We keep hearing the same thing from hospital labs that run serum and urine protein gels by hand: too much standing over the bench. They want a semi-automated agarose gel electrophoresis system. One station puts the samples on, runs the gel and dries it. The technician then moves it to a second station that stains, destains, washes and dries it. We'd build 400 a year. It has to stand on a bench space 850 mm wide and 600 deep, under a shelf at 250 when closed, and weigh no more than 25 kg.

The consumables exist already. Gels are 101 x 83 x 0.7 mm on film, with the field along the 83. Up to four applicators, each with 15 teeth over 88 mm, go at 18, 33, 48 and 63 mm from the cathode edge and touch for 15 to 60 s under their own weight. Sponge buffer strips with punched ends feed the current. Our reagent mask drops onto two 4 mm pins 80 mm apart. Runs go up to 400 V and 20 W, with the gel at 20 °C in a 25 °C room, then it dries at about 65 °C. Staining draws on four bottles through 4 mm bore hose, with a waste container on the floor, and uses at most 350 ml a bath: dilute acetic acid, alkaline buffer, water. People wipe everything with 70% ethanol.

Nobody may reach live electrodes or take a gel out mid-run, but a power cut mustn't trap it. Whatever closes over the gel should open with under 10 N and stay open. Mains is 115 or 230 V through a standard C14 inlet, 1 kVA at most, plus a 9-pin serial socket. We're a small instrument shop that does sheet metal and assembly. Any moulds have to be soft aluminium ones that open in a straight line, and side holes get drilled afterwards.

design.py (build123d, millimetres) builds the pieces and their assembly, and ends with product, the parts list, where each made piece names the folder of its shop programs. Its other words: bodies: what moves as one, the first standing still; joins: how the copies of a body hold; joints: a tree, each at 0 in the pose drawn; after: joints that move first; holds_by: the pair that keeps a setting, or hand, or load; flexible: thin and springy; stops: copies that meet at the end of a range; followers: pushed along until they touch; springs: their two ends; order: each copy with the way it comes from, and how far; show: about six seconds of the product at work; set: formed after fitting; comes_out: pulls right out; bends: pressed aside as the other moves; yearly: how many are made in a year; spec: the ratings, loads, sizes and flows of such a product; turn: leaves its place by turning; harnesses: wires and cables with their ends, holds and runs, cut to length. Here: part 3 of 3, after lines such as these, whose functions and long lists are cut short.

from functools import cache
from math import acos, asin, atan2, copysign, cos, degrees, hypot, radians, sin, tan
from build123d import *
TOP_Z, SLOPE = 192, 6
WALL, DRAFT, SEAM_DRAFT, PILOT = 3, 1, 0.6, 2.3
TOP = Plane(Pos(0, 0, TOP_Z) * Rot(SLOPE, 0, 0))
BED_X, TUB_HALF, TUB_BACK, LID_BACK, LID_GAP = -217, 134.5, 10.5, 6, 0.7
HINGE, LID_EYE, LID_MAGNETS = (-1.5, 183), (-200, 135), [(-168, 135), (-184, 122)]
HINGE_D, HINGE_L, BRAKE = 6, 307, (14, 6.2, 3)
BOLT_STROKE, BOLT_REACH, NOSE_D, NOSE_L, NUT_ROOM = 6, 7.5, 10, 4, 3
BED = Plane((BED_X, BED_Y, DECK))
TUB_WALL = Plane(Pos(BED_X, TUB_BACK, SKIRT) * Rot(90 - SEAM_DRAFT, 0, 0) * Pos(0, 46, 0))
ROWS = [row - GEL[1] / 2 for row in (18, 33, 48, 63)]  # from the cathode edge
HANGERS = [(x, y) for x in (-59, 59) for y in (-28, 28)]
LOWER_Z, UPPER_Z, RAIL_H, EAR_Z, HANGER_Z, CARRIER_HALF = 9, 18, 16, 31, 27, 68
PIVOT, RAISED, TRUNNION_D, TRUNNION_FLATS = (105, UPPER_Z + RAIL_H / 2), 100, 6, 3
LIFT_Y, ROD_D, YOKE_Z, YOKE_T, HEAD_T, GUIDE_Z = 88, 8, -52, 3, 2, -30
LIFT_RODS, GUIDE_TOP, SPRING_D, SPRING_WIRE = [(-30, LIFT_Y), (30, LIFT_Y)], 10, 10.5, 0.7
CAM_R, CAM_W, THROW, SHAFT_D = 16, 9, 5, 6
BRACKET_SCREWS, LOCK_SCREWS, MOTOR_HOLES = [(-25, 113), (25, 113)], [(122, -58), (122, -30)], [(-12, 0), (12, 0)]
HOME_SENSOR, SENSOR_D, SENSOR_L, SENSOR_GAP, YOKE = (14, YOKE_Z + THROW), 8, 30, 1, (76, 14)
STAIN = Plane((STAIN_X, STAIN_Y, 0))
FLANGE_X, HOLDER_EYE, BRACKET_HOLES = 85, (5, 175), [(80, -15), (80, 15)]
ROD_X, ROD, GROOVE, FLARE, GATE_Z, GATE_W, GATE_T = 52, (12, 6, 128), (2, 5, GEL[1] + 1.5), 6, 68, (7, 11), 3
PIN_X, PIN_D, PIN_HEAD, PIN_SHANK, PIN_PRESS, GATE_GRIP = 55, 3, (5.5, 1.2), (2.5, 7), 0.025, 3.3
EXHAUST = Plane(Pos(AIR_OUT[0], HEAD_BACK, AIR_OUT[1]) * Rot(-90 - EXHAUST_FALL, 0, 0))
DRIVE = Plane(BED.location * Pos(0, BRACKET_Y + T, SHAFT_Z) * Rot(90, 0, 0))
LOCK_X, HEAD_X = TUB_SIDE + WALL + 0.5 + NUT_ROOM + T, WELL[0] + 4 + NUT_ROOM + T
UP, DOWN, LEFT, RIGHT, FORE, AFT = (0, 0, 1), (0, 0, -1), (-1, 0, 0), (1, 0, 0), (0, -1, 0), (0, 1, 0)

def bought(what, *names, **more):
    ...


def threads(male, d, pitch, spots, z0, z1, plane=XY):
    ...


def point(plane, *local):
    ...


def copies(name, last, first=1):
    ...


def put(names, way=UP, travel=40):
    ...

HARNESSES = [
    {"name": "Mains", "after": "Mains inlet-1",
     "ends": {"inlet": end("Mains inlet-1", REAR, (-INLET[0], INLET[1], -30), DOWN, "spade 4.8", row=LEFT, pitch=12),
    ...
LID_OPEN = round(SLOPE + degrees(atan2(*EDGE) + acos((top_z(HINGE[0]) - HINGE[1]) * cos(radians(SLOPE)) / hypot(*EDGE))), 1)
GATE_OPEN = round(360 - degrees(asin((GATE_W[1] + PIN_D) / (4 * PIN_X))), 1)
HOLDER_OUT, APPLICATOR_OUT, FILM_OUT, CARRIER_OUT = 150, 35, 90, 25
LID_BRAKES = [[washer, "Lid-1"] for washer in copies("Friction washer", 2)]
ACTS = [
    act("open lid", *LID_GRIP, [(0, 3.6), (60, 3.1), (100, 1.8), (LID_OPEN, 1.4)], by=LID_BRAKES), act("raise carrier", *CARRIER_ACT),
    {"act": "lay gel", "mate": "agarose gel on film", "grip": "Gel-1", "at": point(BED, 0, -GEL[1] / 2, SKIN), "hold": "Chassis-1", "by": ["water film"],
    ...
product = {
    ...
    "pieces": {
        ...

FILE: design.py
        **bought("NTC thermistor probe 10k, 4 x 18", "Thermistor", finish="stainless steel", grams=2),
        **bought("thermal cut-out 85 C 5 A, 4 x 18", "Thermal cut-out", finish="stainless steel", grams=2),
        **bought("thermal cut-out 70 C 5 A, 4 x 18", "Sink cut-out", finish="stainless steel", grams=2),
        **bought("fan 80 x 25, 24 V 3 W", "Peltier fan", finish="black plastic", grams=85),
        **bought("fan 40 x 10, 24 V 1 W", "Migration fan", finish="black plastic", grams=15),
        **bought("geared stepper motor 24 V 4 W, 1:85, 0.4 N m", "Gear motor", finish="zinc steel", grams=130, threads=threads(False, 3, 0.5, MOTOR_HOLES, 0, -6)),
        **bought("geared stepper motor 24 V 4 W, 1:85, 0.4 N m", "Motor shaft", finish="stainless steel", grams=6),
        **bought("inductive sensor M8 x 1, range 3 mm on all metals, NPN, 24 V", "Home sensor", finish="stainless steel", grams=10, threads=threads(True, SENSOR_D, 1, [(0, 0)], 0, SENSOR_L)),
        **bought("lock nut M8 x 1", "Sensor nut", finish="stainless steel", threads=threads(False, SENSOR_D, 1, [(0, 0)], 0, 3)),
        **bought("solenoid bolt 24 V 3 W, spring return, stroke 6", "Lock", finish="zinc steel", grams=35, threads=threads(True, NOSE_D, 0.75, [(0, 0)], 0, NOSE_L)),
        **bought("solenoid bolt 24 V 3 W, spring return, stroke 6", "Lock bolt", finish="stainless steel", grams=3),
        **bought("reed switch M10 x 0.75, potted, 24 V 0.5 A", "Reed switch", finish="black plastic", grams=5, threads=threads(True, NOSE_D, 0.75, [(0, 0)], 0, NOSE_L)),
        **bought("blower heater 24 V 100 W with 75 C thermostat and thermal fuse", "Dryer", finish="black plastic", grams=160),
        **bought("reversible peristaltic pump 24 V 8 W, 200 ml/min", "Pump", finish="#30507c plastic", grams=210),
        **bought("motorised 5-way selector valve 24 V 5 W, PTFE, with a shut position and two common ports", "Selector valve", finish="white plastic", grams=260),
        **bought("solenoid pinch valve 24 V 4 W, normally closed, with silicone tube", "Pinch valve", finish="black plastic", grams=90),
        **bought("PP bulkhead union M8 x 1, barbs 4 mm", "Hose union", finish="black plastic", material="PP", threads=threads(True, 8, 1, [(0, 0)], 0, -9)),
        **bought("PP nut M8 x 1", "Union nut", finish="black plastic", material="PP", threads=threads(False, 8, 1, [(0, 0)], 0, 3)),
        **bought("PP elbow M6 with seal, barb 4 mm", "Elbow", finish="white plastic", material="PP", threads=threads(True, 6, 1, [(0, 0)], 0, -8)),
        **bought("PP nipple M10 x 1 with seal, barb 6 mm", "Overflow nipple", finish="white plastic", material="PP", threads=threads(True, 10, 1, [(0, 0)], 0, -8)),
        **bought("PP bulkhead union M10 x 1, barbs 6 mm", "Overflow union", finish="black plastic", material="PP", threads=threads(True, 10, 1, [(0, 0)], 0, -9)),
        **bought("PP nut M10 x 1", "Overflow nut", finish="black plastic", material="PP", threads=threads(False, 10, 1, [(0, 0)], 0, 3)),
        **bought("self-adhesive cable tie mount 19 x 19", "Tie mount", finish="white plastic", material="PA6"),
        **bought("sealing grommet 14 x 3", "Grommet", finish="black rubber", material="rubber"),
        **bought("agarose gel on film, 83 x 101 x 0.7", "Gel", finish="#b9cbe0 plastic", material="PET", grams=6),
        **bought("buffered sponge strip", "Buffer strip", finish="#e6dfb8 plastic", material="foam", grams=6),
        **bought("sample applicator, 15 teeth", "Applicator", finish="white plastic", material="PS", grams=5),
    },
    "bodies": {
        "frame": ["Chassis-1"],
        "lid": ["Lid-1", *copies("Lid magnet", 2)],
        "cam": ["Cam-1", "Motor shaft-1", "Set screw-1"],
        "lift": ["Yoke-1", "Lift head-1", *copies("Lift rod", 2), *copies("Lift screw", 4)],
        "carrier": ["Applicator frame-1"],
        "electrodes": ["Electrode frame-1", *copies("Electrode", 2), *copies("Buffer strip", 2), *copies("Ballast", 2), *copies("Hanger screw", 4)],
        "applicator 1": ["Applicator-1"], "applicator 2": ["Applicator-2"],
        "lid bolt": ["Lock bolt-1"], "holder bolt": ["Lock bolt-2"],
        "holder": ["Handle-1", *copies("Holder magnet", 2), *copies("Holder rod", 2), *copies("Cross pin", 2), *copies("Pivot pin", 2)],
        "gate": ["Gate-1"], "film": ["Gel-2"],
    },
    "joins": [
        *[[a, b, "press"] for names, b in (
            (["Earth stud-5", *copies("Earth stud", 2), *copies("Standoff", 7)], "Chassis-1"), (["Earth stud-3"], "Apron-1"), (["Earth stud-4"], "Rear cover-1"), (copies("Clinch nut", 2), "Partition-1"),
            (copies("Mask pin", 2), "Gel plate-1"), (copies("Electrode", 2), "Electrode frame-1"), (copies("Insert", 2), "Front cover-1"),
            *[([f"Cross pin-{k}", f"Pivot pin-{k}"], f"Holder rod-{k}") for k in (1, 2)]) for a in names],
        *[[a, b, "glue"] for names, b in (
            (["Intake duct-1", *copies("Foot", 4), *copies("Tie mount", 5)], "Chassis-1"), (["Skin-1", *copies("Tie mount", 8, 6)], "Migration cover-1"), (["Tie mount-9"], "Bulkhead-1"), (["Tie mount-10"], "Partition-1"),
            (["Keypad-1", "Window-1"], "Front cover-1"), (["Skin-1", "Thermistor-1", "Thermal cut-out-1"], "Gel plate-1"),
            (["Gel stop-1"], "Skin-1"), (["Sink cut-out-1"], "Heat sink-1"), (["Slot gasket-1"], "Slot cover-1"), (copies("Lid magnet", 2), "Lid-1")) for a in names],
        ["Gel-1", "Skin-1", "rests"], ["Grommet-1", "Partition-1", "snap"],
        *[["Handle-1", magnet, "stake"] for magnet in copies("Holder magnet", 2)],
        ["Down tube-1", "Chamber top-1", "weld"], ["Chamber top-1", "Chamber-1", "weld"], ["Exhaust tube-1", "Chamber-1", "weld"],
    ],
    "joints": [
        {"name": "lid", "type": "hinge", "on": "frame", "moves": "lid", "at": (BED_X, *HINGE), "axis": LEFT, "range": [0, LID_OPEN], "holds_by": LID_BRAKES[0]},
        {"name": "cam", "type": "hinge", "on": "frame", "moves": "cam", "at": point(DRIVE, 0, 0, 0), "axis": AFT, "holds_by": ["Gear motor-1", "Motor shaft-1"]},  # the stepper's detent through 1:85 holds the cam's 90 N mm
        {"name": "lift", "type": "slide", "on": "frame", "moves": "lift", "at": point(BED, *LIFT_RODS[0], 0), "axis": UP, "range": [-THROW, THROW]},
        # Held upright, the carrier lifts out of the head's slots by hand, for rinsing and for the reagent mask
        {"name": "carrier", "type": "turn-slide", "on": "lift", "moves": "carrier", "at": point(BED, 0, *PIVOT), "axis": UP, "about": LEFT, "range": {"turn": [0, RAISED], "slide": [0, CARRIER_OUT]},
         "after": {"lid": LID_OPEN, "cam": 90, "carrier.turn": 90}, "comes_out": True, "holds_by": "hand"},
        {"name": "electrodes", "type": "slide", "on": "carrier", "moves": "electrodes", "at": point(BED, *HANGERS[0], UPPER_Z), "axis": UP, "range": [-1, UPPER_Z - LOWER_Z - WALL]},
        *[{"name": f"applicator {k}", "type": "slide", "on": "carrier", "moves": f"applicator {k}", "at": point(BED, 0, y, EAR_Z), "axis": UP, "range": [0, APPLICATOR_OUT], "after": {"lid": LID_OPEN}, "comes_out": True} for k, y in enumerate(ROWS[::2], 1)],
        {"name": "lid bolt", "type": "slide", "on": "frame", "moves": "lid bolt", "at": (LOCK_X, *LID_EYE), "axis": LEFT, "range": [0, BOLT_STROKE]},
        {"name": "holder bolt", "type": "slide", "on": "frame", "moves": "holder bolt", "at": point(STAIN, -HEAD_X, *HOLDER_EYE), "axis": RIGHT, "range": [0, BOLT_STROKE]},
        {"name": "holder", "type": "slide", "on": "frame", "moves": "holder", "at": point(STAIN, 0, 0, TOP_Z), "axis": UP, "range": [0, HOLDER_OUT], "comes_out": True},
        {"name": "gate", "type": "hinge", "on": "holder", "moves": "gate", "at": point(STAIN, -PIN_X, 0, GATE_Z), "axis": DOWN, "range": [0, GATE_OPEN], "after": {"holder": HOLDER_OUT}, "holds_by": ["Gate-1", "Pivot pin-2"]},
        {"name": "film", "type": "slide", "on": "holder", "moves": "film", "at": point(STAIN, 0, 0, GATE_Z), "axis": DOWN, "range": [0, FILM_OUT], "after": {"holder": HOLDER_OUT, "gate": 90}, "comes_out": True},
    ],
    "stops": [
        {"joint": "lid", "at": 0, "between": ["Lid-1", "Migration cover-1"]}, {"joint": "lid", "at": LID_OPEN, "between": ["Lid-1", "Migration cover-1"]},
        {"joint": "carrier.turn", "at": 0, "between": ["Applicator frame-1", "Lift head-1"]}, {"joint": "carrier.turn", "at": RAISED, "between": ["Applicator frame-1", "Lift head-1"]},
        {"joint": "holder", "at": 0, "between": ["Handle-1", "Chamber-1"]},
    ],
    "followers": [
        {"joint": "lift", "between": ["Yoke-1", "Cam-1"], "toward": -1},
        {"joint": "electrodes", "between": ["Buffer strip-1", "Gel-1"], "toward": -1},
        {"joint": "film", "between": ["Gel-2", "Gate-1"], "toward": 1},
        *[{"joint": f"applicator {k}", "between": [f"Applicator-{k}", "Gel-1"], "toward": -1} for k in (1, 2)],
    ],
    "bends": [[f"Contact-{k}", f"Electrode-{k}"] for k in (1, 2)],
    "springs": [{"copy": f"Lift spring-{k}", "from": ["lift", point(BED, *rod, YOKE_Z)], "to": ["frame", point(BED, *rod, GUIDE_Z)]} for k, rod in enumerate(LIFT_RODS, 1)],
    "harnesses": HARNESSES,
    "spec": {
        "size": [765, 527, 215], "volts": 230, "watts": 350, "range_c": [15, 75], "hot": {"Dryer-1": 75}, "acts": ACTS,
        "wetted": ["Chamber-1", "Chamber top-1", "Down tube-1", "Exhaust tube-1", "Gate-1", "Skin-1", "Electrode frame-1", "Overflow nipple-1", "Overflow union-1", *copies("Hose union", 5),
                   *[copy for name in ("Holder rod", "Pivot pin", "Level probe", "Probe seal", "Electrode", "Elbow") for copy in copies(name, 2)]],
        "meets": ["water", "ethanol", "dilute acetic acid", "alkaline buffer"],
        "work": [{"drive": "cam", "by": "motor", "out": "lift", "travel": 2 * THROW, "newtons": 19, "rated": 400}],
    },
    "order": [
        {"put": ["Chassis-1"]}, put(["Earth stud-5", *copies("Earth stud", 2), *copies("Standoff", 7), *copies("Foot", 4)], DOWN), put(["Intake duct-1", *copies("Tie mount", 5)]),
        {"group": "apron", "steps": [{"put": ["Apron-1"]}, put("Earth stud-3", LEFT), put("Port guard-1", RIGHT), put(["Overflow union-1", *copies("Hose union", 5)], RIGHT), put(["Overflow nut-1", *copies("Union nut", 5)], LEFT)]},
        put("@apron", UP, 180), put(copies("Apron screw", 3), LEFT), put(copies("Apron screw", 6, 4), RIGHT),
        put(copies("Supply spacer", 4)), put("Power supply-1", UP, 200), put(copies("Supply washer", 4), DOWN), put(copies("Supply screw", 4), DOWN),
        put(["Mains inlet-1", "Waste socket-1"], AFT), put(["Aux socket-1", "Socket nut-1"], FORE), put(copies("Inlet screw", 2) + copies("Jack screw", 2), AFT),
        put(copies("Toothed washer", 2)), put(copies("Earth nut", 2)), put("Toothed washer-3", RIGHT, 15), put("Earth nut-3", RIGHT, 15), put("Drip shield-1", UP, 200), put(copies("Shield screw", 4)),
        put(["Bulkhead-1", "Pinch valve-1", *copies("Pillar", 2)], UP, 200), put(["Tie mount-9", *copies("Pillar screw", 2)], DOWN), put(copies("Valve screw", 2)),
        {"group": "wet bay", "steps": [
            {"put": ["Partition-1"]}, put(copies("Clinch nut", 2), FORE, 15), put("Tie mount-10", LEFT), put(["Pump-1", "Selector valve-1", "Grommet-1"], RIGHT, 200), put(copies("Unit screw", 4), RIGHT),
            {"group": "chamber", "steps": [
                {"put": ["Chamber-1"]}, put(["Overflow nipple-1", *copies("Elbow", 2)], DOWN), *[{"put": copies(name, 2), "path": [(0, -15, 0), (0, 0, 60)]} for name in ("Probe seal", "Level probe")],
                put(copies("Probe nut", 2), AFT), {"group": "chamber top", "steps": [{"put": ["Chamber top-1"]}, put("Down tube-1", DOWN)]}, put("@chamber top", UP, 140), put("Exhaust tube-1", EXHAUST.z_dir)]},
            {"group": "holder lock", "steps": [{"put": ["Chamber bracket-1"]}, put(["Lock-2", "Lock bolt-2"], LEFT), put("Bracket nut-2", RIGHT)]},
            {"group": "holder switch", "steps": [{"put": ["Chamber bracket-2"]}, put("Reed switch-2", RIGHT), put("Bracket nut-4", LEFT)]},
            put("@chamber", UP, 140), put("Dryer-1", AFT), put("@holder lock", LEFT), put("@holder switch", RIGHT), put(copies("Shelf screw", 6)), put(copies("Probe nut", 4, 3), AFT)]},
        put("@wet bay", UP, 200), put(copies("Floor screw", 6) + copies("Pillar screw", 4, 3)), put(copies("Countersunk screw", 2), AFT),
        put("Main board-1", UP, 200), put(copies("Board screw", 7)),
        {"group": "migration", "steps": [
            {"put": ["Migration cover-1"]}, put(copies("Tie mount", 8, 6), DOWN),
            put("Migration fan-1", -TUB_WALL.y_dir, 80), put(copies("Tub screw", 4), TUB_WALL.z_dir), put(copies("Tub nut", 4), -TUB_WALL.z_dir, 7.5),
            *[{"group": f"contact {k}", "steps": [{"put": [f"Contact screw-{k}"]}, put(f"Contact-{k}", DOWN), put(f"Contact nut-{k + 4}", DOWN), put(f"Contact seal-{k}", DOWN)]} for k in (1, 2)],
            put("@contact 1"), put("@contact 2"), put(copies("Contact nut", 2), DOWN), put(copies("Contact nut", 4, 3), DOWN),
            {"group": "lid lock", "steps": [{"put": ["Lid bracket-1"]}, put(["Lock-1", "Lock bolt-1", "Reed switch-1", "Reed switch-3"], RIGHT), put(["Bracket nut-1", "Bracket nut-3", "Bracket nut-5"], LEFT)]},
            put("@lid lock", RIGHT), put(copies("Bracket screw", 4, 3), DOWN),
            {"group": "stack", "steps": [
                {"put": ["Gel plate-1"]}, put(copies("Mask pin", 2)), put(["Thermistor-1", "Thermal cut-out-1"], RIGHT), put("Peltier gasket-1", DOWN), put(copies("Peltier", 2), DOWN),
                put("Heat sink-1", DOWN), put("Sink cut-out-1", RIGHT), put(copies("Wave washer", 4), DOWN), put(copies("Clamp screw", 4), DOWN, 60),
                put("Fan cover-1", DOWN), put("Peltier fan-1", DOWN), put(copies("Fan screw", 4), DOWN), put("Bond washer-1", DOWN), put("Bond screw-1", DOWN)]},
            put("@stack", DOWN), put(copies("Sink screw", 4), DOWN), put("Skin-1", UP, 90), put("Gel stop-1"),
            {"group": "lift", "steps": [{"put": ["Yoke-1"]}, put(copies("Lift rod", 2)), put(copies("Lift screw", 2), DOWN), put(copies("Lift spring", 2), UP, 60)]},
            put("@lift", DOWN, 60), put("Lift head-1", UP, 80), put(copies("Lift screw", 4, 3)),
            {"group": "drive", "steps": [
                {"put": ["Drive bracket-1"]}, put(["Gear motor-1", "Motor shaft-1"], AFT), put(copies("Motor screw", 2), FORE),
                put("Home sensor-1", AFT), put("Sensor nut-1", AFT), put("Sensor nut-2", FORE), put("Cam-1", FORE), put("Set screw-1", RIGHT)]},
            put("@drive", DOWN, 60), put(copies("Bracket screw", 2), DOWN), put("Gel-1", UP, 90),
            {"group": "carrier", "steps": [
                {"put": ["Electrode frame-1"]}, put("Electrode-1", RIGHT, 150), put("Electrode-2", LEFT, 150), put("Applicator frame-1"),
                put(copies("Ballast", 2)), put(copies("Hanger screw", 4)), put(copies("Buffer strip", 2), DOWN)]},
            {**put("@carrier", UP, 90), "turn": {"at": point(BED, 0, *PIVOT), "axis": LEFT, "angle": 90}}, put(copies("Applicator", 2)),
            {"group": "lid", "steps": [{"put": ["Lid-1"]}, put(copies("Lid magnet", 2), RIGHT)]},
            put("@lid", UP, 110), put(copies("Friction washer", 2)), put("Hinge rod-1", RIGHT, HINGE_L + 5)]},
        put("@migration", UP, 200), put(copies("Lug screw", 2)), put(copies("Skirt screw", 2), LEFT), put(copies("Deck screw", 2), DOWN), put("Toothed washer-5"), put("Earth nut-5"),
        {"group": "panel", "steps": [
            {"put": ["Front cover-1"]}, put(copies("Insert", 2), DOWN), put(copies("Cover spacer", 2), DOWN),
            put("Window-1", TOP.z_dir), put("Keypad-1", TOP.z_dir), put(["Display-1", "Key board-1"], -TOP.z_dir), put(copies("Panel screw", 10), -TOP.z_dir)]},
        {"group": "slot", "steps": [{"put": ["Slot cover-1"]}, put("Slot gasket-1", DOWN)]},
        put("@slot", UP, 120), put("@panel", UP, 120), put(copies("Lug screw", 6, 3)), put(copies("Skirt screw", 6, 3), RIGHT), put(copies("Soffit screw", 2), DOWN),
        {"group": "hood", "steps": [{"put": ["Rear cover-1"]}, put("Earth stud-4", LEFT), put("Toothed washer-4", RIGHT), put("Earth nut-4", RIGHT)]},
        put("@hood", UP, 130), put(copies("Rear cover screw", 2), LEFT), put(copies("Rear cover screw", 4, 3), RIGHT), put(copies("Rear cover screw", 7, 5), AFT),
        {"group": "holder", "steps": [
            {"put": ["Handle-1"]}, put(copies("Holder magnet", 2), DOWN), put(copies("Holder rod", 2), DOWN), put(copies("Cross pin", 2), FORE),
            put("Gel-2", DOWN, 100), put("Gate-1", DOWN), put(copies("Pivot pin", 2), DOWN)]},
        put("@holder", UP, HOLDER_OUT),
    ],
    "show": [
        {"move": {"cam": 90}, "seconds": 0.4}, {"move": {"lid": LID_OPEN}, "seconds": 1}, {"move": {"carrier.turn": RAISED}, "seconds": 0.7}, {"move": {"carrier.turn": 0}, "seconds": 0.7},
        {"move": {"cam": 360}, "seconds": 1.2, "steady": True}, {"move": {"lid": 0, "holder": HOLDER_OUT}, "seconds": 1.2}, {"move": {"holder": 0}, "seconds": 0.8},
        {"move": {"lid bolt": BOLT_STROKE, "holder bolt": BOLT_STROKE}, "seconds": 0.3},
    ],
}
